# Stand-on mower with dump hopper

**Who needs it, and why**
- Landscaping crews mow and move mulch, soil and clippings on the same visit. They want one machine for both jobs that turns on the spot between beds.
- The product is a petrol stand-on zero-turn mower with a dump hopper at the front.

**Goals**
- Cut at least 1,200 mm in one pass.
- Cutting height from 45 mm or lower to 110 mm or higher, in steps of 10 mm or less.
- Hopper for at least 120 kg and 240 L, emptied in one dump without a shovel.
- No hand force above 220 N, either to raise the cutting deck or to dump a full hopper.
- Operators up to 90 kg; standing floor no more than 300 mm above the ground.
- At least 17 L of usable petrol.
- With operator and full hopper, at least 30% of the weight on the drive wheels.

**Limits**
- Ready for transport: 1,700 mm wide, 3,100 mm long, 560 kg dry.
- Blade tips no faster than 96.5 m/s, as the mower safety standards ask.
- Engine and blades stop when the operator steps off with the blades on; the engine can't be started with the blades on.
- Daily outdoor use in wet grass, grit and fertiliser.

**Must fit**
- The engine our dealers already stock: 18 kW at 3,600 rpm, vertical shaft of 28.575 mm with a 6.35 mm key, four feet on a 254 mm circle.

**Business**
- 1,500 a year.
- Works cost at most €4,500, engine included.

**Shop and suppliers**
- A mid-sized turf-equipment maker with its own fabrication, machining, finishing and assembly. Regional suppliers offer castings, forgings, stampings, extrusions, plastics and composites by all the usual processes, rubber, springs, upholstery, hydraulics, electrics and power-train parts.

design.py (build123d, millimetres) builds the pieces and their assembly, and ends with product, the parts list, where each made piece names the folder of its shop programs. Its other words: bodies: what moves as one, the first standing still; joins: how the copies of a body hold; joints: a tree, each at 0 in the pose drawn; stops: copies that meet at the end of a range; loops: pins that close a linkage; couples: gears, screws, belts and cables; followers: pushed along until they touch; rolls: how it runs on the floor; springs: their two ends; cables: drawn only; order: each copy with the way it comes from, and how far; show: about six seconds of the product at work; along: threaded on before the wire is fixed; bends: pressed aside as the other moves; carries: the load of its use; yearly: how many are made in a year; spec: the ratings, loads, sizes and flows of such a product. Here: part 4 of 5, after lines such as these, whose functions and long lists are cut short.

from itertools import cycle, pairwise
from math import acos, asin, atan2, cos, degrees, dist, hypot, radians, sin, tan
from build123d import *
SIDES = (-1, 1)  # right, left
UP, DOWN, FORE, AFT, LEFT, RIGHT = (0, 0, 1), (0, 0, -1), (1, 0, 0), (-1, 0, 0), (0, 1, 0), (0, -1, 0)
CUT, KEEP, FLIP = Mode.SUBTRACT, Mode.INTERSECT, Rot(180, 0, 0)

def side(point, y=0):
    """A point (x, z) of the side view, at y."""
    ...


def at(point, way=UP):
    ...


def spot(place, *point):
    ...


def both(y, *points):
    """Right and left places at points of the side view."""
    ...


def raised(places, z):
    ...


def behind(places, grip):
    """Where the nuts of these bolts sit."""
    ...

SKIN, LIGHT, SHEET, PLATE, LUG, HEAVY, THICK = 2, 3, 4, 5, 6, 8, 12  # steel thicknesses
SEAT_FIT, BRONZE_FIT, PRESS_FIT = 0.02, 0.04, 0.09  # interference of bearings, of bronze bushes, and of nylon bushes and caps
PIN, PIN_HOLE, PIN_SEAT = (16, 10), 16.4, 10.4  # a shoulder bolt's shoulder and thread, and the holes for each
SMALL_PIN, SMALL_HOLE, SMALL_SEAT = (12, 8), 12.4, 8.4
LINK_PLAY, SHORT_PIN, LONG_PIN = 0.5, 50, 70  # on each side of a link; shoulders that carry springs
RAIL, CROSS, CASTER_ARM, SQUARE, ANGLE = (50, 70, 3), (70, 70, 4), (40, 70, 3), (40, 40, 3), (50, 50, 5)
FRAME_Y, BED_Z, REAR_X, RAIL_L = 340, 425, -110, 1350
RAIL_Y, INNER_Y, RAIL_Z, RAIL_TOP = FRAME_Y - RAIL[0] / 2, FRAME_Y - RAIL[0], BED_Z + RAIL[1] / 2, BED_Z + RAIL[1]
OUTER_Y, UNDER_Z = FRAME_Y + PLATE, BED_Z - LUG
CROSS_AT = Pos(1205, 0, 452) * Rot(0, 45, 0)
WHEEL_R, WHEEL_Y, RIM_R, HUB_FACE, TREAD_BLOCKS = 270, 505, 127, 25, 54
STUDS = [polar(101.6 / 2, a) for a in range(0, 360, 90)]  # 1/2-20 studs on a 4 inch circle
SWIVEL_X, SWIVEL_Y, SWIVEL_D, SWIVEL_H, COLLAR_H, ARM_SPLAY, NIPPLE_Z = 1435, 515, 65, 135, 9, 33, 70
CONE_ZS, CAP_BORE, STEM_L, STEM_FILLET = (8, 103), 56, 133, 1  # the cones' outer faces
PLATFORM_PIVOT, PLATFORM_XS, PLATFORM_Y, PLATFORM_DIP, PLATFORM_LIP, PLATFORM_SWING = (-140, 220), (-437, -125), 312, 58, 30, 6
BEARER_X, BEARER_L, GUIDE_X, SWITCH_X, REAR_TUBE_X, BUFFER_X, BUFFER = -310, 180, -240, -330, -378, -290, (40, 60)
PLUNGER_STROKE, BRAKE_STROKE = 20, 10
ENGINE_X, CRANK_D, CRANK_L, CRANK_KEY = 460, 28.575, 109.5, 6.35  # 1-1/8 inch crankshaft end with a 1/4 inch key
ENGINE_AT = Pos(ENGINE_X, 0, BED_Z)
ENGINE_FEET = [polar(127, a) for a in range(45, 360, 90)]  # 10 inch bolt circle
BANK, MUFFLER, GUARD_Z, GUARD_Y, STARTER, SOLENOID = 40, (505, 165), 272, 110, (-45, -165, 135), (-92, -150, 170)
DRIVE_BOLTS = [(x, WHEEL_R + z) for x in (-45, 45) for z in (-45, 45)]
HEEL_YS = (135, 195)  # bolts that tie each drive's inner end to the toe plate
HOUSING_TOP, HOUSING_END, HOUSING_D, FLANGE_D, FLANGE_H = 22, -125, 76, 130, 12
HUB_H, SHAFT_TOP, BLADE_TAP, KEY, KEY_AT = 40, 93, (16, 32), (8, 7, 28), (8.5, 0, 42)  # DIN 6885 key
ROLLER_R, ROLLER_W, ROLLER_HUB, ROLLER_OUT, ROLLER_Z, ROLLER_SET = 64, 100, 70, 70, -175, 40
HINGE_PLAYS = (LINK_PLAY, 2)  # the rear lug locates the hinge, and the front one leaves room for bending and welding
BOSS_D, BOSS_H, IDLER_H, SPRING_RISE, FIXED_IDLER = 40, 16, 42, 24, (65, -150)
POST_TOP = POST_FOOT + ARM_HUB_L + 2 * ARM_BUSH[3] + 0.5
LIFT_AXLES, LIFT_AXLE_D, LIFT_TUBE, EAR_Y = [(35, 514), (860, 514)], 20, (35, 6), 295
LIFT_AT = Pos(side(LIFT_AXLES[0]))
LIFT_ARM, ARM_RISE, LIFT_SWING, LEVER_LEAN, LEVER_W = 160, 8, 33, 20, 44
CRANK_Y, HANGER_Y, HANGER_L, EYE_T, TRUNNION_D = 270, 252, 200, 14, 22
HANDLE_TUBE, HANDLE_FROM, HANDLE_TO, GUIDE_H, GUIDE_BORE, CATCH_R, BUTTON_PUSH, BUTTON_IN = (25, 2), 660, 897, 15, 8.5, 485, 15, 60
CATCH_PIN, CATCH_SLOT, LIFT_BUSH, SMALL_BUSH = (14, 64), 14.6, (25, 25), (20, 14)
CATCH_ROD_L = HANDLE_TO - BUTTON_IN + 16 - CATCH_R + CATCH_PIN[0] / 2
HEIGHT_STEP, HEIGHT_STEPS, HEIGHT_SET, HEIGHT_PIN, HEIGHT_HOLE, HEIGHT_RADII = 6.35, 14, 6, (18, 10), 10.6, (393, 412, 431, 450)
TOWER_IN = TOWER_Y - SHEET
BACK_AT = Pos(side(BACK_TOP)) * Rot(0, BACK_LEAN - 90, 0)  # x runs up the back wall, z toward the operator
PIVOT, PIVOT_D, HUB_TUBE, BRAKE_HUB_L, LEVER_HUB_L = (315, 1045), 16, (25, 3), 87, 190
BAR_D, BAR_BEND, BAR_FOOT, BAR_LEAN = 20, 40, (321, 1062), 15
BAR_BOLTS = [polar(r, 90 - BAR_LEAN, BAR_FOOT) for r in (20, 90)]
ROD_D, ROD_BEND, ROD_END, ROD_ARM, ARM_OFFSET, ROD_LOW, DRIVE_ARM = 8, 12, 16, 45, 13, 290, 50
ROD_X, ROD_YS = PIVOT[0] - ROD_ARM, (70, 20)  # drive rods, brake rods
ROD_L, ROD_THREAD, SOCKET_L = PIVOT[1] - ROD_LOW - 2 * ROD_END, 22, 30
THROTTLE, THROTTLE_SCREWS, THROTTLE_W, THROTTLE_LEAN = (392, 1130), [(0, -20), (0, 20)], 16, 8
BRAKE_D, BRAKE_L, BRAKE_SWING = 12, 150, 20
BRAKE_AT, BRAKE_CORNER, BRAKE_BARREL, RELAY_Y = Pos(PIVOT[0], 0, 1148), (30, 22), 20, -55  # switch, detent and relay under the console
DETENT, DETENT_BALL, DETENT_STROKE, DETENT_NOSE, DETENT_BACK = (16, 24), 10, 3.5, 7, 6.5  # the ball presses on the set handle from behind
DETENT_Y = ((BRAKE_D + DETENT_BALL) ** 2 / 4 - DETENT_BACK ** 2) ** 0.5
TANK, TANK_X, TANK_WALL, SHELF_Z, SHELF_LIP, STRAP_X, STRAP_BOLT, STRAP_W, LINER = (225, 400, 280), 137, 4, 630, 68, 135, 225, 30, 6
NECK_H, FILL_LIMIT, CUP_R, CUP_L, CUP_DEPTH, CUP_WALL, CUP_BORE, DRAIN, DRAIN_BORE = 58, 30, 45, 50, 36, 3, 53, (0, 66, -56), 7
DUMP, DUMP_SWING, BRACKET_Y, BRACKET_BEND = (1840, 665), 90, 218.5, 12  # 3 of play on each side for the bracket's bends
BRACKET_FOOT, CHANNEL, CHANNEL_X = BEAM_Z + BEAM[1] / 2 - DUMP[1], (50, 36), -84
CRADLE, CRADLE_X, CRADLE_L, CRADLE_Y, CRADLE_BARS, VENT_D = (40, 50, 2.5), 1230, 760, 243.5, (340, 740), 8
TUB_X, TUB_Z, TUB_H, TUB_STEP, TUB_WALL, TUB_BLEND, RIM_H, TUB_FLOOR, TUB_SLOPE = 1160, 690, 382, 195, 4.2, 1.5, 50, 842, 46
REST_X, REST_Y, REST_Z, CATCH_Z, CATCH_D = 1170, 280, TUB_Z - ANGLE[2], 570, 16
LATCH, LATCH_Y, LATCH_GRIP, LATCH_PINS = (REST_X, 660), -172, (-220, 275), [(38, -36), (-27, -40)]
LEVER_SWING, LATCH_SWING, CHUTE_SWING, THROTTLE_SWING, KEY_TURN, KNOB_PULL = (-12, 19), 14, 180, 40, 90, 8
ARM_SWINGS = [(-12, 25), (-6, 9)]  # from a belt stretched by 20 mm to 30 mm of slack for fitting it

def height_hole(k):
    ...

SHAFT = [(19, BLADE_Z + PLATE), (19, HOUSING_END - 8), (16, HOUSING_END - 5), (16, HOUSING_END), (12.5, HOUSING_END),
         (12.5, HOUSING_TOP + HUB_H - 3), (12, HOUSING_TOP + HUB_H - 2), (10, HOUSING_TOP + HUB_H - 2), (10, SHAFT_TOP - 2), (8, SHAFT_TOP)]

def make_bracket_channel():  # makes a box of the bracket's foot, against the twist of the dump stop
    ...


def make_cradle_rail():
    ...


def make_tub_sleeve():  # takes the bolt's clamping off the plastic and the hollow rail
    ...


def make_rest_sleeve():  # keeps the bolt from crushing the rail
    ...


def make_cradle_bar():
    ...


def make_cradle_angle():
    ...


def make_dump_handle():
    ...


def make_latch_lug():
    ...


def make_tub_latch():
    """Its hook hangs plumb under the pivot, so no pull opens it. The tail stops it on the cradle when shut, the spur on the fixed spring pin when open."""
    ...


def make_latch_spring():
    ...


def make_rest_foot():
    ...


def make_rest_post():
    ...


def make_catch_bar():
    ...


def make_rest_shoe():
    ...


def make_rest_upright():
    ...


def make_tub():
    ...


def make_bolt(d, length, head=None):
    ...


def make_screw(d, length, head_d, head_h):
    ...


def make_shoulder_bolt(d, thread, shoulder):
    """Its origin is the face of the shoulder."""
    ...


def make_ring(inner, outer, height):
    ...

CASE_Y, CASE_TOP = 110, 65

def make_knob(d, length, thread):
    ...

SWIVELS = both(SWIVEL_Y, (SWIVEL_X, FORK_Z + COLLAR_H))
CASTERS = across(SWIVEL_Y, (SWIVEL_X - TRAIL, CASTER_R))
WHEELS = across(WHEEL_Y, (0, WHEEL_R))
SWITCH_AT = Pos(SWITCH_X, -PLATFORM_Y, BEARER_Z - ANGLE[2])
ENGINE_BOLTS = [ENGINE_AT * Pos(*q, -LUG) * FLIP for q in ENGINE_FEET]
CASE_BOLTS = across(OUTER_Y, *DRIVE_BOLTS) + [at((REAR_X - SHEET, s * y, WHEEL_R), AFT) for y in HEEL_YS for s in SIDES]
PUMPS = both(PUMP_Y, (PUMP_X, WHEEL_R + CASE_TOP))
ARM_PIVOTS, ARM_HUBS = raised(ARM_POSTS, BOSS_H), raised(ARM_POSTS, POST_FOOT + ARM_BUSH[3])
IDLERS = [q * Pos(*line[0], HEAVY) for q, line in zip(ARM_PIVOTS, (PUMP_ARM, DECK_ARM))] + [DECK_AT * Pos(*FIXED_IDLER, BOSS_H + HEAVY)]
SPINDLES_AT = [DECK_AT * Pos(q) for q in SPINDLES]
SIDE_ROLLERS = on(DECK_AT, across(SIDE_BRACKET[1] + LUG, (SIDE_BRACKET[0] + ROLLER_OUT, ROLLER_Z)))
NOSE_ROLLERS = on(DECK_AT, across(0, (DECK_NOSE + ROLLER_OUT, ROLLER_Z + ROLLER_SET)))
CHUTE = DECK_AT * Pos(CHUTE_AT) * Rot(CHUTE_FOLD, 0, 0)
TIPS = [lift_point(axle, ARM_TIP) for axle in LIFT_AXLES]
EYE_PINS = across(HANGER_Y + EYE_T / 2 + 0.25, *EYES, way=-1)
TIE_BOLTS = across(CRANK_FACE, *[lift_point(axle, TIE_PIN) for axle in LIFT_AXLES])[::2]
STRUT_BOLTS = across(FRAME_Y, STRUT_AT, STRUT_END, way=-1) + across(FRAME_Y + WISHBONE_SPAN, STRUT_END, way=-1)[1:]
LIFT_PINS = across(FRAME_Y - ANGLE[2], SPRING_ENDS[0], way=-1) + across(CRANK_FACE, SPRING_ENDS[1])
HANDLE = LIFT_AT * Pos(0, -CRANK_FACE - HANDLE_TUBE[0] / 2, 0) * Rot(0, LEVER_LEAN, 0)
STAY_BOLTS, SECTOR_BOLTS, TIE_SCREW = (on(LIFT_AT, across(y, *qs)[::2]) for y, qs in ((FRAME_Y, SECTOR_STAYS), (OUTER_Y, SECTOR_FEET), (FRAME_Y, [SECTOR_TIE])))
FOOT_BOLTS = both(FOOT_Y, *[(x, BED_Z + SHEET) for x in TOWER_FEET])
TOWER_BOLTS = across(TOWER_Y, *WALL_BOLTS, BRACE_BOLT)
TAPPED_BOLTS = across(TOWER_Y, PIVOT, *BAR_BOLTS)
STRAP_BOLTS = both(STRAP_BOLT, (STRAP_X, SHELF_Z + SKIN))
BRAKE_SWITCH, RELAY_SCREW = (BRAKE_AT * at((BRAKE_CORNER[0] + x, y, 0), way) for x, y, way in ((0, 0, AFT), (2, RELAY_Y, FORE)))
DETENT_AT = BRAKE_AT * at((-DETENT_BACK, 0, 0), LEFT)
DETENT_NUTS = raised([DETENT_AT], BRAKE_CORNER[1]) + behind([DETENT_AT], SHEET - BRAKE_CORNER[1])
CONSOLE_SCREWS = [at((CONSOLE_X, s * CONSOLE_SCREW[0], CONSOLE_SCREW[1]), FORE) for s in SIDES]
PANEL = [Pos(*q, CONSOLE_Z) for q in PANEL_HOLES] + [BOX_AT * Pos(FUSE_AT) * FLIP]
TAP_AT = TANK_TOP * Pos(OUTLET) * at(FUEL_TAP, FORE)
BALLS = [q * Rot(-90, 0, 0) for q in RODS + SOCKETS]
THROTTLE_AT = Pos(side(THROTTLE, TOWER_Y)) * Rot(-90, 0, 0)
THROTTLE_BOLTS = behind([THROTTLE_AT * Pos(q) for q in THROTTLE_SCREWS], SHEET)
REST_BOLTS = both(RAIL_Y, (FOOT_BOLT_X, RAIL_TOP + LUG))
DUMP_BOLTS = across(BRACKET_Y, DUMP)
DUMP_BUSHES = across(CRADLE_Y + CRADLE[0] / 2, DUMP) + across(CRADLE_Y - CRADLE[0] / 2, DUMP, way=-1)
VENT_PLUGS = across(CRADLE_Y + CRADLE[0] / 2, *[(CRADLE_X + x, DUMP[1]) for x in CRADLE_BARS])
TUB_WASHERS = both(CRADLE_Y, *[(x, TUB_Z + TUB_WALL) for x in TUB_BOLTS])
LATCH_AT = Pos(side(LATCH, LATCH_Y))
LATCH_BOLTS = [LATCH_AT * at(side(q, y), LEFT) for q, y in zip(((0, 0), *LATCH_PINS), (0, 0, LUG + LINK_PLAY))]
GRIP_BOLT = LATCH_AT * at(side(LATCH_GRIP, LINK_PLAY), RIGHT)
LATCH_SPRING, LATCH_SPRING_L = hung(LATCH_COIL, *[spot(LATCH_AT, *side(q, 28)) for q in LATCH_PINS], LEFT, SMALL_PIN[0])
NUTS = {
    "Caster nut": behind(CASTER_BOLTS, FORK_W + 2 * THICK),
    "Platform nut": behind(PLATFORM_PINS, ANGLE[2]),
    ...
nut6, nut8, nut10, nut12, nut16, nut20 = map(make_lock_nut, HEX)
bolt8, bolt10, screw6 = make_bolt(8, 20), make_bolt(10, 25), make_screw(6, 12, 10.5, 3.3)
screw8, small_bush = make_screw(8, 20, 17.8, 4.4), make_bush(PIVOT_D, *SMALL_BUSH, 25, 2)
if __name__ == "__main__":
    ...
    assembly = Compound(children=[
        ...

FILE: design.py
        Pos(side(DUMP)) * Pos(CHANNEL_X, 0, BRACKET_FOOT + HEAVY) * make_bracket_channel(),  # Bracket channel
        Pos(REST_X, 0, RAIL_TOP) * make_rest_foot(),  # Rest foot
        *both(REST_Y, (REST_X, RAIL_TOP + LUG)) * make_rest_post(),  # Rest post
        *both(REST_Y, (REST_X, REST_Z)) * make_rest_shoe(),  # Rest shoe
        *both(REST_Y + 24, (REST_X, REST_Z)) * make_rest_upright(),  # Rest upright

        at((REST_X, SQUARE[0] / 2 - REST_Y, CATCH_Z), LEFT) * make_catch_bar(),  # Catch bar
        *behind(REST_BOLTS, LUG) * make_rest_sleeve(),  # Rest sleeve
        *REST_BOLTS * make_bolt(10, 90),  # Rest bolt
        *NUTS["Rest nut"] * nut10,  # Rest nut
        *both(CRADLE_Y, (CRADLE_X, DUMP[1])) * make_cradle_rail(),  # Cradle rail
        *[Pos(CRADLE_X + x, CRADLE_Y - CRADLE[0] / 2, DUMP[1]) for x in CRADLE_BARS] * make_cradle_bar(),  # Cradle bar
        Pos(CRADLE_X, 0, TUB_Z) * Rot(0, 180, 0) * make_cradle_angle(),  # Cradle angle
        Pos(CRADLE_X - ANGLE[2], 0, LATCH[1]) * make_dump_handle(),  # Dump handle
        *DUMP_BUSHES * small_bush,  # Dump bush
        *DUMP_BOLTS * make_shoulder_bolt(*PIN, SHORT_PIN),  # Dump bolt
        *NUTS["Dump nut"] * nut10,  # Dump nut
        *VENT_PLUGS * make_screw(VENT_D + PRESS_FIT, 8, 11, 2.5),  # Vent plug
        Pos(TUB_X, 0, TUB_Z) * make_tub(),  # Tub
        *behind(TUB_WASHERS, 0) * make_tub_sleeve(),  # Tub sleeve
        *TUB_WASHERS * make_ring(8.4, 35, 2),  # Tub washer
        *raised(TUB_WASHERS, 2) * make_bolt(8, 70),  # Tub bolt
        *NUTS["Tub nut"] * nut8,  # Tub nut
        LATCH_AT * make_latch_lug(),  # Latch lug
        LATCH_AT * Pos(0, LINK_PLAY, 0) * make_tub_latch(),  # Tub latch
        LATCH_BOLTS[0] * make_shoulder_bolt(*SMALL_PIN, LUG + 2 * LINK_PLAY),  # Latch bolt
        *LATCH_BOLTS[1:] * make_shoulder_bolt(*SMALL_PIN, SHORT_PIN),  # Latch pin
        *NUTS["Latch nut"] * nut8,  # Latch nut
        GRIP_BOLT * Pos(0, 0, -LUG) * FLIP * make_knob(30, 100, 8),  # Latch grip
        GRIP_BOLT * bolt8,  # Grip bolt
        LATCH_SPRING * make_latch_spring(),  # Latch spring
    ])


# ---- The product
def n(name, *numbers):
    """Copies by number; the first if none is given."""
    return [f"{name}-{k}" for k in numbers or [1]]


def first(count, *names):
    return [c for name in names for c in n(name, *range(1, count + 1))]


def nth(k, *names):
    return [f"{name}-{k}" for name in names]


def made(material, finish, *names):
    return {name: {"folder": name.lower().replace(" ", "_"), "material": material, "finish": finish} for name in names}


def bought(what, *names, **more):
    return {name: {"bought": what, **more} for name in names}


def male(d, pitch, a, b):
    """A thread between two points, or between two heights on the z axis."""
    return {"male": True, "d": d, "pitch": pitch, **{end: q if isinstance(q, tuple) else (0, 0, q) for end, q in (("from", a), ("to", b))}}


def female(*sizes):
    return male(*sizes) | {"male": False}


def case_threads(s):
    return ([female(10, 1.5, (x, s * FRAME_Y, z - WHEEL_R), (x, s * (FRAME_Y - 22), z - WHEEL_R)) for x, z in DRIVE_BOLTS]
            + [female(10, 1.5, (REAR_X, s * y, 0), (REAR_X + 24, s * y, 0)) for y in HEEL_YS])


def join(how, these, those):
    return [[a, b, how] for a, b in zip(these, cycle(those))]


def hinge(name, parent, point, axis, span=None, **more):
    return {"name": name, "type": "hinge", "on": parent, "moves": name, "at": point, "axis": axis, **({"range": span} if span else {}), **more}


def slide(*words, **more):
    return hinge(*words, **more) | {"type": "slide"}


def stop(joint, value, a, b):
    return {"joint": joint, "at": value, "between": [a, b]}


def spring(copy, place, length, a, b):
    return {"copy": copy, "from": [a, spot(place)], "to": [b, spot(place, 0, 0, length)]}


def cable(d, finish, *points):
    ways = [Vector(b) - Vector(a) for a, b in zip(points[:1] + points, points[1:] + points[-1:])]
    return {"d": d, "finish": finish, "through": [["frame", q, tuple(way.normalized())] for q, way in zip(points, ways)]}


def put(way, travel, *sets):
    return [{"put": copies, "from": tuple(way), "travel": travel} for copies in sets]


def fit(name, places, travel, start=1, way=1):
    """Copies that come in along the z axes of their places, from copy number start on."""
    steps = {}
    for k, place in enumerate(places, start):
        steps.setdefault(tuple(round(way * v, 6) for v in place.z_axis.direction), []).append(f"{name}-{k}")
    return [step for axis, copies in steps.items() for step in put(axis, travel, copies)]


def sideways(count, travel, *names):
    return [step for name in names for step in fit(name, WHEELS * (count // 2), travel)]


def nuts(name, a=0, b=None, travel=20):
    return fit(name, NUTS[name][a:b], travel, a + 1)


def lead(copies, *path):
    return {"put": copies, "path": [tuple(move) for move in path]}


def group(name, base, *steps):
    return {"group": name, "steps": [{"put": base}, *steps]}


RED, BLACK, ZINC, PLASTIC, LIVE, RUBBER = "#c5202b paint", "#1d1e22 paint", "zinc steel", "#26272b plastic", "#d8262c plastic", "#2e2e30 rubber"
STEEL, STRONG, THIN = "mild steel S235", "structural steel S355", "steel DC01"
ENGINE = "V-twin petrol engine 730 cc 18 kW 3600 rpm, vertical shaft, with 12 V starter, solenoid, charging regulator, fuel shut-off valve, automatic choke, air cleaner, fuel pump, filter and muffler"
DRIVE = "hydrostatic transaxle with return-to-neutral spring, spring-released parking brake, pulley, fan and wheel hub"
CLUTCH = "electric blade clutch-brake 12 V 50 W with suppressor diode and deep-groove pulley, bore 28.575"

PLUNGER = f"plunger switch 12 V 15 A, closing after 2 mm of its {PLUNGER_STROKE} mm stroke"
BRAKE_PLUNGER = f"two-pole plunger switch 12 V 15 A, closing after 6 mm of its {BRAKE_STROKE} mm stroke"
KNOB = "push-pull switch 12 V 15 A, one changeover and one break"
BALL_PLUNGER = f"ball spring plunger M16 x 24, ball 10, stroke {DETENT_STROKE}, 65 to 125 N"
JOINT = "angle joint DIN 71802 CS 13, M8"  # a socket unclips from its ball by hand
PIECES = {
    **made(STRONG, RED, "Rail", "Cross member", "Caster arm", "Engine plate", "Side plate", "Swivel tube", "Fork", "Stem", "Deck top", "Hanger arm"),
    **made(STEEL, RED, "Rail cap", "Toe plate", "Fender", "Pivot plate", "Pivot ear", "Spring post", "Tie down", "Right bearer", "Left bearer", "Rear tube", "Clutch stop", "Pump guard",
           "Arm boss", "Idler boss", "Doubler", "Front skirt", "Rear skirt", "Baffle", "Discharge frame", "Discharge baffle", "Wear bar", "Stiffener", "Deck lug", "Strut lug", "Hinge lug",
           "Side bracket", "Nose bracket", "Hinge strip", "Right tower plate", "Left tower plate", "Tower brace", "Tank shelf"),
    **made(STRONG, BLACK, "Lift tube", "Lift lever", "Lift crank", "Tie link", "Pump idler arm", "Deck idler arm", "Arm hub", "Platform", "Platform tube", "Mount plate", "Mount cheek", "Receiver",
           "Clamp bar", "Beam", "Cross bracket", "Bracket channel", "Cradle angle", "Dump handle", "Tub latch", "Catch bar", "Right lever", "Left lever", "Fixed bar", "Brake handle"),

    **made(STEEL, BLACK, "Strut", "Strut brace", "Lift handle", "Rod guide", "Sector", "Latch plate", "Short spacer", "Long spacer", "Tower spacer", "Lever hub", "Brake hub",
           "Lever web", "Lever arm", "Brake bracket", "Rest foot", "Rest post", "Rest shoe", "Rest upright", "Cradle rail", "Cradle bar", "Latch lug"),
    **made(THIN, BLACK, "Belt cover", "Muffler guard", "Back wall", "Console", "Tank strap", "Battery tray", "Battery stop", "Box side", "Box nose", "Battery clamp"),
    **made(STRONG, ZINC, "Lift axle", "Lever axle", "Trunnion", "Catch rod", "Catch pin", "Control rod", "Side sleeve", "Nose sleeve",
           "Button", "Bearing spacer", "Tub sleeve", "Rest sleeve"),
    **made("spring steel", "blackened steel", "Platform spring", "Pump spring", "Deck spring", "Lift spring", "Button spring", "Latch spring"),
    **made("steel C45", ZINC, "Spindle shaft"),
    **made("cast iron", BLACK, "Spindle housing"),
    **made("alloy steel 42CrMo4", BLACK, "Blade"),
    **made("HDPE", PLASTIC, "Tub", "Fuel tank", "Roller"),
    **made("rubber EPDM", RUBBER, "Deflector"),
    **made("rubber NBR", RUBBER, "Spill cup"),
    **made("plywood", "plywood", "Pad board"),
    **made("foam", "grey foam", "Pad foam"),
    **made("fabric", "#26272b fabric", "Pad cover"),  # vinyl-coated cloth

    **bought(ENGINE, "Engine block", material="aluminium", finish="#45464a paint", grams=36000, threads=[female(10, 1.5, (*q, 0), (*q, 26)) for q in ENGINE_FEET]),
    **bought(ENGINE, "Valve cover", material="aluminium", finish="aluminium", grams=250),
    **bought(ENGINE, "Starter", "Lifting bracket", material="steel", finish=ZINC),
    **bought(ENGINE, "Engine shroud", material="PA6-GF30", finish="#3c3d41 plastic", grams=2000),
    **bought(ENGINE, "Air cleaner", material="PA6-GF30", finish=PLASTIC, grams=2500),
    **bought(ENGINE, "Fuel filter", material="PA6", finish="#e3d3b4 plastic", grams=50),
    **bought(ENGINE, "Muffler", material="steel", finish=BLACK, grams=5000,
             threads=[female(8, 1.25, (MUFFLER[0], s * GUARD_Y, GUARD_Z), (MUFFLER[0], s * GUARD_Y, GUARD_Z - 20)) for s in SIDES]),
    **bought(ENGINE, "Crankshaft", material="steel", finish="steel", threads=[female(11.11, 1.27, -CRANK_L, 40 - CRANK_L)]),
    **bought(DRIVE, "Right drive", material="aluminium", finish=BLACK, grams=15000, threads=case_threads(-1)),
    **bought(DRIVE, "Left drive", material="aluminium", finish=BLACK, grams=15000, threads=case_threads(1)),
    **bought(DRIVE, "Drive axle", material="steel", finish="steel", grams=4000, threads=[male(12.7, 1.27, (*q, 0), (*q, 26)) for q in STUDS]),
    **bought(DRIVE, "Pump pulley", material="steel", finish=ZINC, grams=700),
    **bought(DRIVE, "Control arm", "Brake arm", material="steel", finish=ZINC, grams=150),
    **bought(CLUTCH, "Clutch rotor", "Clutch coil", material="steel", finish=ZINC, grams=2500),
    **bought("turf wheel 21x11.00-10, four-bolt rim", "Drive tyre", material="rubber", finish="#3d3c3c rubber", grams=9000),
    **bought("turf wheel 21x11.00-10, four-bolt rim", "Drive rim", material="steel", finish="white paint", grams=4500),
    **bought("caster wheel 13x6.50-6 with bearings and sleeve", "Caster tyre", material="rubber", finish="#3d3c3c rubber", grams=3500),
    **bought("caster wheel 13x6.50-6 with bearings and sleeve", "Caster rim", material="steel", finish="#efeadf paint", grams=1800),
    **bought("caster wheel 13x6.50-6 with bearings and sleeve", "Caster sleeve", material="steel", finish=ZINC, grams=250),
    **bought("taper roller bearing 32006 X, 30 x 55 x 17", "Swivel inner ring", "Swivel outer ring", material="bearing steel 100Cr6", finish="steel"),
    **bought("shaft seal 40 x 55 x 7", "Swivel seal", material="rubber NBR", finish=RUBBER),  # its lip faces out and lets old grease pass
    **bought("bearing 6205-2RS C3, 25 x 52 x 15", "Spindle inner ring", "Spindle outer ring", material="bearing steel 100Cr6", finish="steel"),
    **bought("worm-drive hose clip 40-60", "Hose clamp", material="stainless steel 304", finish="stainless steel", flexible=True),
    **bought("flat idler pulley 100 x 30 with flared flanges and ball bearing", "Idler", "Idler hub", material="steel", finish=ZINC),
    **bought("V pulley A 114, bore 28.575", "Engine pulley", material="steel", finish=ZINC, grams=700),
    **bought("deep-groove V pulley B 140, bore 25", "Spindle pulley", material="steel", finish=ZINC, grams=900),
    **bought("V-belt A51, aramid cord", "Pump belt", material="rubber", finish=RUBBER, grams=160),
    **bought("V-belt B120, aramid cord", "Deck belt", material="rubber", finish=RUBBER, grams=530),
    **bought("lead-acid starter battery 12 V, group U1", "Battery", material="PP", finish="#23283a plastic", grams=8000),
    **bought(PLUNGER, "Presence switch", material="PA6", finish=PLASTIC, grams=40, threads=[male(12, 1, 0, 40)]),
    **bought(PLUNGER, "Switch plunger", material="acetal (POM)", finish="white plastic", grams=3),
    **bought(BRAKE_PLUNGER, "Brake switch", material="PA6", finish=PLASTIC, grams=40, threads=[male(12, 1, 0, BRAKE_BARREL)]),
    **bought(BRAKE_PLUNGER, "Brake plunger", material="acetal (POM)", finish="white plastic", grams=2),
    **bought("changeover relay 12 V 30 A with mounting tab, diode and 0.5 s drop-out delay", "Relay", material="PA6", finish=PLASTIC, grams=40),
    **bought(BALL_PLUNGER, "Detent", material="steel", finish=ZINC, threads=[male(DETENT[0], 2, 0, DETENT[1])]),
    **bought(BALL_PLUNGER, "Detent ball", material="bearing steel 100Cr6", finish="steel"),
    **bought(KNOB, "Blade switch", material="PA6", finish=PLASTIC, grams=50, threads=[male(20, 1.5, 0, -18)]),
    **bought(KNOB, "Switch knob", material="PA6", finish=PLASTIC),
    **bought("ignition key switch 12 V 20 A", "Ignition key", material="zinc", finish=PLASTIC),
    **bought("ignition key switch 12 V 20 A", "Key switch", material="zinc", finish="chrome", grams=70, threads=[male(20, 1.5, 0, -18)]),
    **bought("panel fuse holder with fuse 12 V 15 A", "Fuse holder", material="PA6", finish=PLASTIC, grams=25, threads=[male(20, 1.5, 0, -18)]),
    **bought("spin-weld filler neck with fill-limit tube", "Filler neck", material="HDPE", finish=PLASTIC, threads=[male(54, 4, NECK_H - 18, NECK_H)]),
    **bought("vented fuel cap with gasket", "Fuel cap", material="HDPE", finish=PLASTIC, threads=[female(54, 4, -16, 0)]),
    **bought("spin-weld fuel pickup with shut-off valve and hose barb", "Fuel pickup", "Fuel tap", material="HDPE", finish=PLASTIC),
    **bought("self-adhesive sponge rubber tape 30 x 9", "Shelf liner", "Strap liner", material="foam", finish="#2e2e30 foam"),
    **bought("self-adhesive foam block 80 x 40 x 70", "Battery block", material="foam", finish="#2e2e30 foam"),
    **bought("rubber buffer 40 x 60, 70 Shore A, 130 N/mm, with M8 stud", "Platform buffer", material="rubber NR", finish=RUBBER, grams=110, threads=[male(8, 1.25, 0, -10)]),
    **bought("foam grip sleeve 17 x 26", "Rear grip", "Front grip", material="foam", finish="#413e3d foam", grams=20),
    **bought("foam grip sleeve 24 x 40", "Lift grip", material="foam", finish="#2e2e30 foam", grams=30),
    **bought("knob with self-locking M12 insert", "Brake knob", material="PA6", finish="#c5202b plastic", threads=[female(BRAKE_D, 1.75, 0, 16)]),
    **bought("handle 30 x 100 with M8 insert", "Latch grip", material="PA6", finish=PLASTIC, threads=[female(8, 1.25, 0, 16)]),
    **bought("flanged nylon bush 20 x 25 x 25", "Lift bush", material="PA6", finish=PLASTIC),
    **bought("flanged nylon bush 16 x 20 x 14", "Hub bush", "Dump bush", material="PA6", finish=PLASTIC),
    **bought("flanged sintered bronze bush 20 x 25 x 20, oil-filled", "Arm bush", material="sintered bronze", finish="bronze"),
    **bought("push-in plug for an 8 mm hole", "Vent plug", material="PA6", finish="light grey plastic"),  # keeps water out of the weld vents
    **bought("hub dust cap 56", "Dust cap", material="steel", finish=ZINC),
    **bought("grease nipple M6", "Grease nipple", material="steel", finish=ZINC, threads=[male(6, 1, 0, -6)]),
    **{name: {"bought": JOINT + hand, "material": "steel", "finish": ZINC, "threads": [thread]}
       for hand, *names in (("", "Ball socket", "Ball stud"), (" left-hand", "Lower socket", "Lower stud"))
       for name, thread in zip(names, (female(ROD_D, 1.25, SOCKET_L, ROD_END - 2), male(ROD_D, 1.25, ARM_OFFSET, ARM_OFFSET + 16.5)))},
    **bought("throttle control with friction lever and cable", "Throttle", material="zinc", finish=BLACK, threads=[female(6, 1, (*q, 0), (*q, 12)) for q in THROTTLE_SCREWS]),
    **bought("throttle control with friction lever and cable", "Throttle lever", material="PA6-GF30", finish=PLASTIC),
    **bought("battery terminal boot", "Terminal boot", material="rubber EPDM", finish="#d8262c rubber"),
    **bought("grommet 20 x 6", "Upper grommet", material="rubber EPDM", finish=RUBBER),
    **bought("grommet 20 x 4", "Lower grommet", material="rubber EPDM", finish=RUBBER),
    **bought("eye bolt DIN 444 LB M12x240, class 8.8", "Eye bolt", material="steel", finish=ZINC, threads=[male(12, 1.75, 20, HANGER_L + 40)]),
    **bought("bent ball-detent pin 10 x 90", "Height pin", material="steel", finish=ZINC),
    **bought("hexagon bolt 7/16-20 x 2-3/4 with locking patch", "Clutch bolt", material="steel", finish=ZINC, threads=[male(11.11, 1.27, 0, -70)]),
    **bought("wheel nut 1/2-20", "Lug nut", material="steel", finish=ZINC, threads=[female(12.7, 1.27, 0, 14)]),
    **bought("parallel key 6.35 x 6.35 x 85", "Crank key", material="steel", finish="steel"),
    **bought("parallel key DIN 6885 A 8x7x28", "Spindle key", material="steel", finish="steel"),
    **bought("wide washer 8.4 x 24 x 2", "Deflector washer", material="steel", finish=ZINC),
    **bought("wide washer 8.4 x 35 x 2", "Tub washer", material="steel", finish=ZINC),
    **bought("wide washer 10.5 x 30 x 2.5", "Arm washer", material="steel", finish=ZINC),
    **bought("conical spring washer DIN 6796 16, 17 x 39 x 4", "Blade washer", material="spring steel", finish="blackened steel"),
    **bought("end washer 10.5 x 45 x 3", "Axle washer", material="steel", finish="blackened steel"),
    # Shoulder bolts are hexagon-headed and ordered by their shoulder's length; they follow no one catalogue
    **{name: {"bought": f"shoulder bolt {d} x {shoulder:g}, M{m} with locking patch", "material": "steel", "finish": ZINC, "threads": [male(m, m / 8 + 0.25, 0, -2 * m - 1)]}
       for (d, m), shoulder, *names in (
        (PIN, LUG + 2 * LINK_PLAY, "Tie bolt", "Strut bolt"), (PIN, SHORT_PIN, "Arm pin", "Anchor pin", "Spring pin", "Dump bolt"),
        (SMALL_PIN, LUG + 2 * LINK_PLAY, "Latch bolt", "Hinge bolt"), (SMALL_PIN, LUG + 2 * HINGE_PLAYS[1], "Long hinge bolt"), (SMALL_PIN, EYE_T + 0.5, "Hanger bolt"),
        (SMALL_PIN, SHORT_PIN, "Latch pin"), (SMALL_PIN, LONG_PIN, "Platform bolt")) for name in names},
    **bought("flanged button screw ISO 7380-2 M8x20 with locking patch", "Tower bolt", "Bar bolt", "Baffle bolt", "Strap bolt", material="steel", finish=ZINC, threads=[male(8, 1.25, 0, -20)]),
    **bought("flanged button screw ISO 7380-2 M8x25", "Deflector screw", material="steel", finish=ZINC, threads=[male(8, 1.25, 0, -25)]),
    **{name: {"bought": what + " with locking patch"} for what, *names in (
        ("ISO4017 M8x20", "Grip bolt"), ("ISO4017 M10x25", "Engine bolt", "Drive bolt"), ("ISO4017 M10x65", "Idler bolt"),
        ("ISO4017 M10x20", "Arm bolt"), ("ISO4017 M16x30", "Blade bolt"),
        ("ISO7380 M6x12", "Console screw", "Clamp screw", "Throttle screw"), ("ISO7380 M10x20", "Axle screw")) for name in names},
    **bought("ISO4017 M8x20 with serrated bearing face", "Guard bolt"),  # too hot for a patch
    **{name: {"bought": what} for what, *names in (
        ("ISO4017 M6x16", "Relay screw"), ("ISO4017 M8x20", "Cover bolt"), ("ISO4017 M8x70", "Tub bolt"),
        ("ISO4017 M10x25", "Sector bolt", "Foot bolt"), ("ISO4017 M10x35", "Housing bolt"), ("ISO4017 M10x100", "Spacer bolt"),
        ("ISO4017 M10x90", "Rest bolt"), ("ISO4017 M10x120", "Stay bolt"), ("ISO4017 M12x100", "Roller bolt"),
        ("ISO4017 M12x210", "Caster bolt"), ("ISO4017 M12x240", "Nose bolt"),
        ("ISO4017 M12x120", "Mount bolt"), ("ISO4017 M16x90", "Hitch bolt"), ("ISO7040 M16", "Hitch nut"), ("TAPPING 4.8x16", "Pad screw"),
        ("ISO7089 M12", "Roller washer"), ("ISO7089 M20", "Pulley washer", "Stem washer"), ("ISO4035 M16", "Detent nut"), ("ISO7040 M6", "Relay nut"),
        ("ISO10511 M20", "Pulley nut"), ("ISO10511 M20x1.5", "Stem nut"), ("ISO4035 M20x1.5", "Panel nut"),
        ("ISO4035 M8", "Socket nut"), ("ISO4035 M8 left-hand", "Lower socket nut"), ("ISO4035 M12", "Jam nut"), ("ISO4035 M12x1", "Switch nut"), ("CLINCH M6", "Console nut", "Clamp nut"),
        ("ISO7040 M8", "Cover nut", "Baffle nut", "Deflector nut", "Hinge nut", "Hanger nut", "Platform nut", "Tower nut", "Strap nut", "Rod nut", "Tub nut", "Latch nut"),
        ("ISO7040 M10", "Idler nut", "Arm pin nut", "Housing nut", "Tie nut", "Strut nut", "Spring pin nut", "Sector nut", "Foot nut", "Rest nut", "Dump nut"),
        ("ISO7040 M12", "Caster nut", "Roller nut", "Levelling nut", "Mount nut")) for name in names},
}
THREADS = {
    "Stem": [male(20, 1.5, STEM_L, CONE_ZS[1] + 1)],
    "Swivel tube": [female(6, 1, (-SWIVEL_D / 2, 0, NIPPLE_Z), (8 - SWIVEL_D / 2, 0, NIPPLE_Z))],
    **{f"{hand} bearer": [female(d, pitch, *[(s * (x - BEARER_X), FRAME_Y - PLATFORM_Y, z) for z in (0, ANGLE[2])]) for d, pitch, x in ((12, 1, SWITCH_X), (8, 1.25, BUFFER_X))]
       for hand, s in (("Right", -1), ("Left", 1))},
    "Arm boss": [female(10, 1.5, POST_TOP, POST_TOP - 26)],
    "Idler boss": [female(10, 1.5, 0, BOSS_H + HEAVY)],
    "Spindle shaft": [male(20, 2.5, SHAFT_TOP, HOUSING_TOP + HUB_H + 1), female(BLADE_TAP[0], 2, SHAFT[0][1], SHAFT[0][1] + BLADE_TAP[1])],
    "Lift axle": [female(10, 1.5, 0, 30), female(10, 1.5, 2 * OUTER_Y, 2 * OUTER_Y - 30)],
    "Lever axle": [female(8, 1.25, 0, 24), female(8, 1.25, 2 * TOWER_IN, 2 * TOWER_IN - 24)],
    "Button": [female(ROD_D, 1.25, -BUTTON_IN, ROD_THREAD - BUTTON_IN)],
    "Catch rod": [male(ROD_D, 1.25, 0, ROD_THREAD), male(ROD_D, 1.25, CATCH_ROD_L, CATCH_ROD_L - ROD_THREAD)],
    "Catch pin": [female(ROD_D, 1.25, CATCH_PIN[0] / 2, -CATCH_PIN[0] / 2)],
    "Brake handle": [male(BRAKE_D, 1.75, BRAKE_L, BRAKE_L - ROD_THREAD)],
    "Control rod": [male(ROD_D, 1.25, 0, ROD_THREAD) | {"left": True}, male(ROD_D, 1.25, ROD_L, ROD_L - ROD_THREAD)],
    "Fixed bar": [female(8, 1.25, side(q, s * TOWER_IN), side(q, s * (TOWER_IN - BAR_D))) for q in BAR_BOLTS for s in SIDES],
}

HANDS = [(1, -1, "right"), (2, 1, "left")]  # copy number, sign of y, name
ROD_PARTS = ("Control rod", "Ball socket", "Socket nut", "Lower socket", "Lower socket nut")
BODIES = {
    "frame": [],
    "engine": nth(1, "Crankshaft", "Crank key", "Engine pulley", "Clutch rotor", "Clutch bolt"),
    "platform": nth(1, "Platform", "Platform tube") + n("Lift bush", 5, 6),
    "plunger": n("Switch plunger"),
    "brake plunger": n("Brake plunger"),
    "detent": n("Detent ball"),
    "lift": nth(1, "Lift tube", "Lift lever", "Lift crank", "Lift handle", "Lift grip", "Button spring", "Tie bolt", "Tie nut") + first(2, "Lift bush", "Rod guide"),
    "front shaft": nth(2, "Lift tube", "Tie bolt", "Tie nut") + n("Lift crank", 2, 3) + n("Lift bush", 3, 4) + n("Spring pin", 3, 4) + n("Spring pin nut", 3, 4),
    "tie link": n("Tie link"),
    "button": nth(1, "Button", "Catch rod", "Catch pin"),
    "height pin": n("Height pin"),
    "deck": nth(1, "Deck top", "Doubler", "Front skirt", "Rear skirt", "Discharge frame", "Discharge baffle", "Wear bar", "Nose sleeve", "Nose bolt", "Deck belt", "Deck spring")
    + first(2, "Baffle bolt", "Baffle nut") + nth(2, "Arm boss", "Arm washer", "Arm bolt", "Idler boss", "Anchor pin") + nth(3, "Idler boss", "Idler hub", "Idler bolt", "Roller nut")
    + n("Strut bolt", 3, 4, 5) + n("Strut nut", 3, 4, 5)
    + first(2, "Stiffener", "Hanger arm", "Deck lug", "Hinge lug", "Side bracket", "Nose bracket", "Belt cover") + first(3, "Strut lug", "Spindle housing")
    + first(4, "Cover bolt", "Cover nut", "Hanger bolt", "Hanger nut") + first(5, "Baffle") + first(6, "Spindle outer ring") + first(12, "Housing bolt", "Housing nut"),
    "deflector": nth(1, "Hinge strip", "Deflector", "Hinge bolt", "Long hinge bolt") + first(2, "Hinge nut") + first(3, "Deflector screw", "Deflector washer", "Deflector nut"),
    "brake": nth(1, "Brake hub", "Brake handle", "Brake knob") + n("Lever arm", 3, 4) + n("Hub bush", 5, 6) + n("Ball stud", 3, 4) + n("Rod nut", 7, 8),
    "throttle": n("Throttle lever"),
    "key": n("Ignition key"),
    "blade switch": n("Switch knob"),
    "fuel tap": n("Fuel tap"),
    "dump": nth(1, "Tub", "Cradle angle", "Dump handle", "Latch lug", "Latch bolt", "Latch pin", "Latch spring") + first(2, "Cradle rail", "Cradle bar", "Latch nut")
    + first(4, "Dump bush", "Vent plug", "Tub sleeve", "Tub washer", "Tub bolt", "Tub nut"),
    "latch": nth(1, "Tub latch", "Latch grip", "Grip bolt") + n("Latch pin", 2) + n("Latch nut", 3),
}

JOINTS = [
    hinge("engine", "frame", spot(ENGINE_AT), DOWN),
    hinge("platform", "frame", side(PLATFORM_PIVOT), RIGHT, (0, PLATFORM_SWING)),
    slide("plunger", "frame", spot(SWITCH_AT), DOWN, (0, PLUNGER_STROKE)),
    slide("brake plunger", "frame", spot(BRAKE_SWITCH), AFT, (0, BRAKE_STROKE - 1)),
    slide("detent", "frame", spot(DETENT_AT), LEFT, [DETENT_NOSE + DETENT_BALL / 2 - DETENT_Y - out for out in (DETENT_STROKE, 0)]),
    slide("height pin", "frame", spot(LIFT_AT, *side(height_hole(HEIGHT_SET), -FRAME_Y)), RIGHT, (0, 100), loose=True),  # its ball keeps it in
    hinge("lift", "frame", spot(LIFT_AT), LEFT, (0, LIFT_SWING), holds_by=["Catch pin-1", "Latch plate-2"],  # lower down the height pin holds it
          after={"button": BUTTON_PUSH, "right roller height": ROLLER_SET, "left roller height": ROLLER_SET}),  # the rollers go up only for low cuts
    slide("button", "lift", spot(HANDLE, 0, 0, HANDLE_TO), tuple(-HANDLE.z_axis.direction), (0, BUTTON_PUSH)),
    hinge("tie link", "lift", spot(TIE_BOLTS[0]), LEFT),
    hinge("front shaft", "frame", side(LIFT_AXLES[1]), LEFT),
    *[hinge(f"hanger {k}", "lift" if k < 3 else "front shaft", spot(q), LEFT) for k, q in enumerate(both(CRANK_Y, *TIPS), 1)],
    *[hinge(f"{hand} strut", "frame", spot(STRUT_BOLTS[k - 1]), LEFT) for k, _, hand in HANDS],
    hinge("deck", "right strut", spot(STRUT_BOLTS[2]), LEFT),
    hinge("deflector", "deck", spot(CHUTE), FORE, (0, CHUTE_SWING), holds_by="hand"),
    hinge("brake", "frame", side(PIVOT), LEFT, (-BRAKE_SWING, 0), holds_by=["Detent ball-1", "Brake handle-1"]),
    hinge("throttle", "frame", spot(THROTTLE_AT), LEFT, (0, THROTTLE_SWING), holds_by=["Throttle lever-1", "Throttle-1"]),
    hinge("key", "frame", spot(PANEL[1]), DOWN, (0, KEY_TURN), holds_by=["Ignition key-1", "Key switch-1"]),  # off, run at half way, start
    hinge("fuel tap", "frame", spot(TAP_AT), FORE, (0, 90), holds_by=["Fuel tap-1", "Fuel pickup-1"]),  # open to shut
    slide("blade switch", "frame", spot(PANEL[0]), UP, (0, KNOB_PULL), holds_by=["Switch knob-1", "Blade switch-1"]),
    hinge("dump", "frame", side(DUMP), LEFT, (0, DUMP_SWING), after={"latch": LATCH_SWING}, holds_by=["Tub latch-1", "Catch bar-1"]),
    hinge("latch", "dump", spot(LATCH_AT), LEFT, (0, LATCH_SWING)),
]
LOOPS = [("tie link", "front shaft", TIE_BOLTS[1]), *[(f"hanger {k}", "deck", q) for k, q in enumerate(EYE_PINS, 1)], ("left strut", "deck", STRUT_BOLTS[3])]
STOPS = [stop("platform", 0, "Platform-1", "Platform bolt-1"), stop("platform", PLATFORM_SWING, "Platform-1", "Rear tube-1"),
         stop("lift", 0, "Catch pin-1", "Latch plate-2"), stop("lift", LIFT_SWING, "Catch pin-1", "Latch plate-2"),
         stop("button", 0, "Catch pin-1", "Latch plate-2"), stop("button", BUTTON_PUSH, "Button-1", "Lift handle-1"),
         stop("deflector", 0, "Hinge strip-1", "Deck top-1"), stop("deflector", CHUTE_SWING, "Hinge strip-1", "Discharge frame-1"),
         stop("brake", 0, "Brake handle-1", "Console-1"), stop("brake", -BRAKE_SWING, "Brake handle-1", "Console-1"),
         stop("dump", 0, "Cradle angle-1", "Rest shoe-1"), stop("dump", DUMP_SWING, "Cradle bar-2", "Cross bracket-1"),
         stop("latch", 0, "Tub latch-1", "Cradle angle-1"), stop("latch", LATCH_SWING, "Tub latch-1", "Latch pin-1")]
for k, s, hand in HANDS:
    BODIES |= {
        f"{hand} wheel": nth(k, "Drive axle", "Drive rim", "Drive tyre") + first(8, "Lug nut")[k - 1::2],
        f"{hand} swivel": nth(k, "Fork", "Stem", "Stem washer", "Stem nut", "Caster sleeve", "Caster bolt", "Caster nut") + n("Swivel inner ring", k, k + 2),
        f"{hand} caster": nth(k, "Caster rim", "Caster tyre"),
        f"{hand} pump": n("Pump pulley", k),
        f"{hand} strut": n("Strut", k),
        f"{hand} roller height": nth(k, "Roller bolt", "Roller washer", "Side sleeve", "Roller nut"),
        f"{hand} roller": n("Roller", k),
        f"{hand} nose roller": n("Roller", k + 2),
        f"{hand} lever": n(f"{hand.title()} lever") + nth(k, "Lever hub", "Lever web", "Lever arm", "Rear grip", "Front grip")
        + n("Hub bush", k, k + 2) + n("Ball stud", k) + n("Rod nut", k + 4),
        f"{hand} drive rod": nth(k, *ROD_PARTS),
        f"{hand} brake rod": nth(k + 2, *ROD_PARTS),
        f"{hand} control arm": nth(k, "Control arm", "Lower stud", "Rod nut"),
        f"{hand} brake arm": n("Brake arm", k) + nth(k + 2, "Lower stud", "Rod nut"),
    }
    JOINTS += [
        hinge(f"{hand} wheel", "frame", spot(WHEELS[k - 1]), LEFT),
        hinge(f"{hand} swivel", "frame", spot(SWIVELS[k - 1]), UP),
        hinge(f"{hand} caster", f"{hand} swivel", spot(CASTERS[k - 1]), LEFT),
        hinge(f"{hand} pump", "frame", spot(PUMPS[k - 1]), DOWN),
        slide(f"{hand} roller height", "deck", spot(SIDE_ROLLERS[k - 1]), UP, (0, ROLLER_SET), holds_by=nth(k, "Roller nut", "Side bracket")),
        hinge(f"{hand} roller", f"{hand} roller height", spot(SIDE_ROLLERS[k - 1]), LEFT),
        hinge(f"{hand} nose roller", "deck", spot(NOSE_ROLLERS[k - 1]), LEFT),
        hinge(f"{hand} lever", "frame", side(PIVOT), LEFT, LEVER_SWING, holds_by=[f"Control arm-{k}", f"{hand.title()} drive-1"]),
        hinge(f"{hand} drive rod", f"{hand} lever", spot(BALLS[k + 3]), LEFT),  # the rods' ball joints swing in one plane
        hinge(f"{hand} brake rod", "brake", spot(BALLS[k + 5]), LEFT),
        hinge(f"{hand} control arm", "frame", (ROD_X - DRIVE_ARM, s * CASE_Y, ROD_LOW), LEFT),
        hinge(f"{hand} brake arm", "frame", (ROD_X + DRIVE_ARM, s * CASE_Y, ROD_LOW), LEFT),
    ]
    LOOPS += [(f"{hand} drive rod", f"{hand} control arm", BALLS[k - 1]), (f"{hand} brake rod", f"{hand} brake arm", BALLS[k + 1])]
    STOPS += [stop(f"{hand} roller height", z, *nth(k, "Roller bolt", "Side bracket")) for z in (0, ROLLER_SET)]
    STOPS += [stop(f"{hand} lever", a, grip, "Fixed bar-1") for a, grip in zip(LEVER_SWING, nth(k, "Front grip", "Rear grip"))]
BODIES["left strut"] += n("Strut brace")
BODIES |= {f"hanger {k}": nth(k, "Trunnion", "Eye bolt", "Levelling nut", "Jam nut") for k in (1, 2, 3, 4)}
for k, parent, arm in ((1, "frame", "Pump idler arm"), (2, "deck", "Deck idler arm")):
    BODIES[f"idler arm {k}"] = n(arm) + n("Arm bush", k, k + 2) + nth(k, "Arm hub", "Idler hub", "Idler bolt", "Idler nut", "Arm pin", "Arm pin nut")
    JOINTS += [hinge(f"idler arm {k}", parent, spot(ARM_PIVOTS[k - 1]), UP, ARM_SWINGS[k - 1])]
for k, parent in ((1, "idler arm 1"), (2, "idler arm 2"), (3, "deck")):
    BODIES[f"idler {k}"] = n("Idler", k)
    BODIES[f"spindle {k}"] = n("Spindle inner ring", k, k + 3) + nth(
        k, "Spindle shaft", "Bearing spacer", "Spindle key", "Spindle pulley", "Pulley washer", "Pulley nut", "Blade", "Blade washer", "Blade bolt")
    JOINTS += [hinge(f"idler {k}", parent, spot(IDLERS[k - 1]), DOWN), hinge(f"spindle {k}", "deck", spot(SPINDLES_AT[k - 1]), DOWN)]

BEARERS = nth(1, "Right bearer", "Left bearer")
WELDS = [  # MIG fillets, each copy of the first list to its own in the second
    (first(2, "Rail"), n("Engine plate")), (first(2, "Rail"), n("Cross member")), (first(2, "Rail", "Side plate"), n("Toe plate")),
    (first(2, "Rail cap", "Side plate", "Pivot plate", "Spring post", "Caster arm", "Tie down") + first(4, "Pivot ear"), first(2, "Rail")),
    (first(2, "Swivel tube", "Tie down"), first(2, "Caster arm")), (first(2, "Fender") + BEARERS, first(2, "Side plate")), (BEARERS, n("Rear tube")),
    (n("Platform tube"), n("Platform")), (first(2, "Arm hub"), nth(1, "Pump idler arm", "Deck idler arm")), (n("Brake bracket"), n("Console")),
    (nth(1, "Clutch stop", "Arm boss", "Idler boss") + first(2, "Pump guard"), n("Engine plate")), (first(2, "Stem"), first(2, "Fork")),
    (nth(1, "Doubler", "Front skirt", "Rear skirt", "Discharge frame") + n("Idler boss", 2, 3) + n("Arm boss", 2) + first(5, "Baffle")
     + first(2, "Stiffener", "Hanger arm", "Deck lug", "Hinge lug", "Nose bracket"), n("Deck top")),
    (first(2, "Side bracket", "Nose bracket") + nth(1, "Discharge frame", "Rear skirt", "Wear bar"), n("Front skirt")),
    (first(2, "Hanger arm") + first(3, "Strut lug") + n("Discharge frame"), n("Rear skirt")), (n("Strut brace"), n("Strut", 2)),
    (nth(1, "Lift lever", "Lift crank"), n("Lift tube")), (n("Lift crank", 2, 3), n("Lift tube", 2)), (n("Lift handle") + first(2, "Rod guide"), n("Lift lever")),
    (nth(1, "Right tower plate", "Left tower plate"), n("Tank shelf")), (nth(1, "Sector", "Box side", "Battery stop"), n("Battery tray")), (n("Box nose"), n("Box side")),
    (first(2, "Lever web", "Lever arm"), first(2, "Lever hub")), (nth(1, "Right lever", "Left lever"), first(2, "Lever web")),
    (n("Lever arm", 3, 4) + n("Brake handle"), n("Brake hub")),
    (first(4, "Mount cheek"), n("Mount plate")), (first(4, "Mount cheek"), first(2, "Receiver")), (first(2, "Beam") + n("Bracket channel"), n("Cross bracket")),
    (first(2, "Rest post"), n("Rest foot")), (first(2, "Rest post"), n("Catch bar")), (first(2, "Rest post", "Rest upright"), first(2, "Rest shoe")),
    (first(2, "Cradle rail"), n("Cradle bar")), (first(2, "Cradle rail"), n("Cradle bar", 2)),
    (first(2, "Cradle rail") + nth(1, "Dump handle", "Latch lug"), n("Cradle angle")),
    (nth(1, "Filler neck", "Fuel pickup"), n("Fuel tank")),  # spin-welded
]
PRESSED = [(first(4, "Swivel outer ring") + first(2, "Dust cap", "Swivel seal"), first(2, "Swivel tube")), (n("Spill cup"), n("Filler neck")),
           (first(6, "Spindle outer ring"), first(3, "Spindle housing")), (first(4, "Arm bush"), first(2, "Arm hub")),
           (first(6, "Lift bush"), n("Lift tube", 1, 1, 2, 2) + n("Platform tube", 1, 1)), (first(4, "Hub bush"), first(2, "Lever hub")), (n("Hub bush", 5, 6), n("Brake hub")),
           (first(2, "Console nut", "Clamp nut"), nth(1, "Tower brace", "Tower brace", "Box side", "Box side")), (n("Terminal boot"), n("Battery")),
           (first(4, "Dump bush", "Vent plug"), first(2, "Cradle rail")), (n("Lift grip"), n("Lift handle")), (first(2, "Rear grip", "Front grip"), nth(1, "Right lever", "Left lever"))]

HANDLE_WAY, PAD_WAY, CHUTE_WAY, CLAMP_WAY = (q.z_axis.direction for q in (HANDLE, BACK_AT, CHUTE, CROSS_AT))
ORDER = [
    # The frame is welded
    {"put": n("Engine plate")}, *put(UP, 80, first(2, "Rail"), n("Cross member"), first(2, "Rail cap", "Spring post") + first(4, "Pivot ear")),
    *put(DOWN, 30, nth(1, "Clutch stop", "Arm boss", "Idler boss") + first(2, "Pump guard")), *put(AFT, 30, n("Toe plate")),
    *[group(f"{hand} caster arm", n("Caster arm", k), *put(DOWN, 150, n("Swivel tube", k))) for k, _, hand in HANDS],  # the bearing seats are bored now
    *sideways(2, 30, "Side plate", "Fender", "Pivot plate"), *[step for _, s, hand in HANDS for step in put((0, s, 0), 30, [f"@{hand} caster arm"])],
    *put(DOWN, 150, first(2, "Tie down") + BEARERS, n("Rear tube")), *put(UP, 15, first(2, "Upper grommet")), *put(FORE, 15, n("Lower grommet")),

    # Struts and lift shafts
    group("wishbone", n("Strut brace"), *put(UP, 50, n("Strut", 2))),  # the ear is drilled now, in line with the strut's eye
    *put(DOWN, 100, n("Strut"), ["@wishbone"]), *fit("Strut bolt", STRUT_BOLTS[:2], 55), *nuts("Strut nut", 0, 2),
    group("lift", n("Lift tube"), *put(RIGHT, 40, n("Lift lever"), n("Lift handle"), first(2, "Rod guide")), *put(LEFT, 40, n("Lift crank")),
          *sideways(2, 45, "Lift bush", "Trunnion"), *put(RIGHT, 70, n("Catch pin")), *put(HANDLE_WAY, 430, n("Catch rod"), n("Lift grip"), n("Button spring"), n("Button"))),
    group("front shaft", n("Lift tube", 2), *fit("Lift crank", WHEELS, 40, 2), *fit("Lift bush", WHEELS, 30, 3), *fit("Trunnion", WHEELS, 45, 3)),
    *put(UP, 260, ["@lift"], ["@front shaft"]), *put(RIGHT, 700, first(2, "Lift axle")), *sideways(4, 25, "Axle washer", "Axle screw"),
    *put(UP, 100, n("Tie link")), *fit("Tie bolt", TIE_BOLTS, 30), *nuts("Tie nut"),
    *put(UP, 60, first(2, "Lift spring")), *fit("Spring pin", LIFT_PINS, 60), *nuts("Spring pin nut"),

    # Tower and tank
    group("tank", n("Fuel tank"), *put(UP, TANK[2], n("Filler neck"), nth(1, "Fuel pickup", "Fuel tap"))),
    group("back wall", n("Pad board"), *put(PAD_WAY, 150, n("Pad foam"), n("Pad cover")), *put(-PAD_WAY, 30, n("Back wall"), n("Pad screw", 3, 4))),
    group("tower", n("Tank shelf"), *put(RIGHT, 60, n("Right tower plate")), *put(LEFT, 60, n("Left tower plate"), nth(1, "Throttle", "Throttle lever")),
          *fit("Throttle screw", THROTTLE_BOLTS, 15), group("strap", n("Tank strap"), *put(DOWN, 300, n("Strap liner"))),
          *put(UP, 560, first(2, "Shelf liner"), ["@tank"], ["@strap"]), *fit("Strap bolt", STRAP_BOLTS, 25), *nuts("Strap nut"),
          *put(PAD_WAY, 330, ["@back wall"]), *fit("Tower bolt", TOWER_BOLTS[:4], 25), *nuts("Tower nut", 0, 4)),
    *put(UP, 250, ["@tower"]), *fit("Foot bolt", FOOT_BOLTS, 135), *nuts("Foot nut"),

    # Engine, drives and clutch
    *[group(f"idler arm {k}", n(f"{belt} idler arm"), *put(way, 70, n("Arm hub", k), n("Arm bush", k + 2)), *put(-way, 70, n("Arm bush", k), n("Idler bolt", k)),
            *put(way, 70, nth(k, "Idler", "Idler hub"), n("Idler nut", k) + n(f"{belt} spring"), n("Arm pin", k)), *put(-way, 20, n("Arm pin nut", k)))
      for k, belt, way in ((1, "Pump", Vector(DOWN)), (2, "Deck", Vector(UP)))],
    *put(UP, 300, nth(1, "Engine block", "Starter", "Engine shroud", "Lifting bracket", "Air cleaner", "Muffler", "Fuel filter", "Crankshaft") + first(2, "Valve cover")),
    *fit("Engine bolt", ENGINE_BOLTS, 30), *put(UP, 30, n("Muffler guard"), first(2, "Guard bolt")), *put(FORE, 10, n("Crank key")), *put(DOWN, 110, n("Engine pulley")),
    *put(DOWN, 160, ["@idler arm 1"], nth(1, "Arm washer", "Anchor pin"), n("Arm bolt")), {"put": n("Hose clamp"), "in_place": "opened"},
    *[step for k, s, hand in HANDS for step in put(DOWN, 200, n(f"{hand.title()} drive") + nth(k, "Drive axle", "Pump pulley", "Control arm", "Brake arm"))],
    *fit("Drive bolt", CASE_BOLTS, 30),
    # Both belts are endless, and are slipped on with the idler pulled back; to change this one, the rods' lower sockets are unclipped
    {"put": n("Pump belt"), "in_place": "wound"},
    *put(DOWN, 80, nth(1, "Clutch rotor", "Clutch coil"), n("Clutch bolt")),

    # Sector and battery
    group("sector", n("Box side"), *nuts("Clamp nut"), *put(LEFT, 30, n("Battery tray"), n("Box nose")), *put(UP, 100, n("Battery stop")), *put(LEFT, 30, n("Sector")),
          *put(DOWN, 50, n("Fuse holder")), lead(n("Panel nut", 3), (0, 0, 48), (0, 85, 0), (120, 0, 0))),
    *put(RIGHT, 20, n("Latch plate")), lead(n("Latch plate", 2), (0, 8, 0), (150, 0, 0)),
    *put(UP, 100, ["@sector"]), *fit("Sector bolt", SECTOR_BOLTS, 30), lead(n("Sector nut", 2, 3), (0, 18, 0), (0, 0, 70), (-400, 0, 0)),
    *put(AFT, 60, first(3, "Short spacer", "Long spacer") + first(2, "Tower spacer")), *put(RIGHT, 125, n("Spacer bolt") + first(2, "Stay bolt")),
    *nuts("Sector nut", 0, 1), lead(n("Sector nut", 4, 5), (0, 20, 0), (0, 0, 90), (300, 0, 0)),
    lead(n("Battery"), (0, 0, 62), (0, -15, 0), (0, 0, 110)), *put(UP, 25, n("Terminal boot")),
    group("clamp", n("Battery clamp"), *put(DOWN, 60, n("Battery block"))), *put(RIGHT, 200, ["@clamp"], n("Height pin"), first(2, "Clamp screw")),

    # Controls
    group("brace", n("Tower brace"), *nuts("Console nut")), *put(FORE, 80, ["@brace"]), *fit("Tower bolt", TOWER_BOLTS[4:], 25, 5), *nuts("Tower nut", 4),
    *[group(f"{hand} lever", n("Lever hub", k), *put((0, s, 0), 170, n("Lever arm", k), n("Lever web", k)), *put((0, s, 0), 250, n(f"{hand.title()} lever"), n("Hub bush", k)),
            *put((0, -s, 0), 20, n("Hub bush", k + 2)), {"put": nth(k, "Rear grip", "Front grip"), "along": f"{hand.title()} lever-1"}) for k, s, hand in HANDS],
    group("console", n("Console"), *put(DOWN, 50, n("Brake bracket")),
          *put(FORE, 30, nth(1, "Brake switch", "Brake plunger", "Relay"), n("Relay screw")), lead(n("Switch nut", 2), (-22, 0, 0), (0, -40, 0)), *nuts("Relay nut"),
          *put(RIGHT, 25, nth(1, "Detent", "Detent ball")), *fit("Detent nut", DETENT_NUTS, 15),
          *put(UP, 50, nth(1, "Blade switch", "Switch knob", "Key switch", "Ignition key")), *put(DOWN, 50, first(2, "Panel nut"))),
    group("controls", n("Brake hub"), *put(UP, 20, n("Brake handle")), *fit("Lever arm", WHEELS, 20, 3), *fit("Hub bush", WHEELS, 20, 5),
          *put(UP, 200, ["@console"], n("Brake knob")),
          *put(RIGHT, 300, n("Lever axle"), ["@right lever"]), *put(LEFT, 300, ["@left lever"])),
    *put(BACK_AT.x_axis.direction, 200, ["@controls"]), *put(UP, 200, n("Fixed bar")), *put(UP, 70, n("Spill cup"), n("Fuel cap")),
    *fit("Bar bolt", TAPPED_BOLTS, 25), *fit("Console screw", CONSOLE_SCREWS, 15),
    *[step for k, s in zip((1, 2, 3, 4), cycle(SIDES)) for step in (
        group(f"rod {k}", n("Control rod", k), *put(DOWN, 20, n("Lower socket nut", k), nth(k, "Lower socket", "Lower stud")),
              *put(UP, 20, n("Socket nut", k), nth(k, "Ball socket", "Ball stud"))),
        lead([f"@rod {k}"], (0, -17 * s, 0), (0, 0, -900)))],
    *fit("Rod nut", BALLS[:4], 12), *[lead(n("Rod nut", k + 4, k + 6), (0, 12 * s, 0), (0, 0, -60), (70, 0, 0)) for k, s, _ in HANDS],
    lead(first(2, "Pad screw"), -20 * PAD_WAY, (0, 0, -135), (200, 0, 0)),

    # Platform and wheels
    group("platform", n("Platform"), *put(DOWN, 40, n("Platform tube")), *fit("Lift bush", WHEELS, 30, 5)),
    *put(DOWN, 70, nth(1, "Presence switch", "Switch plunger")), *put(UP, 100, n("Switch nut") + first(2, "Platform spring", "Platform buffer"), ["@platform"]),
    *put(RIGHT, 700, n("Lift axle", 3)), *fit("Axle washer", WHEELS, 25, 5), *fit("Axle screw", WHEELS, 25, 5), *put(UP, 100, first(2, "Platform bolt")), *nuts("Platform nut"),
    *[step for k, s, hand in HANDS for step in (
        group(f"{hand} fork", n("Fork", k), *put(UP, 30, n("Stem", k))),
        *put(DOWN, 150, nth(k, "Swivel inner ring", "Swivel outer ring"), n("Swivel seal", k), [f"@{hand} fork"]),
        *put(UP, 130, nth(k + 2, "Swivel inner ring", "Swivel outer ring"), n("Stem washer", k), n("Stem nut", k), n("Dust cap", k)),
        *put(DOWN, 220, nth(k, "Caster tyre", "Caster rim", "Caster sleeve")), *put((0, s, 0), 220, nth(k, "Drive tyre", "Drive rim")))],
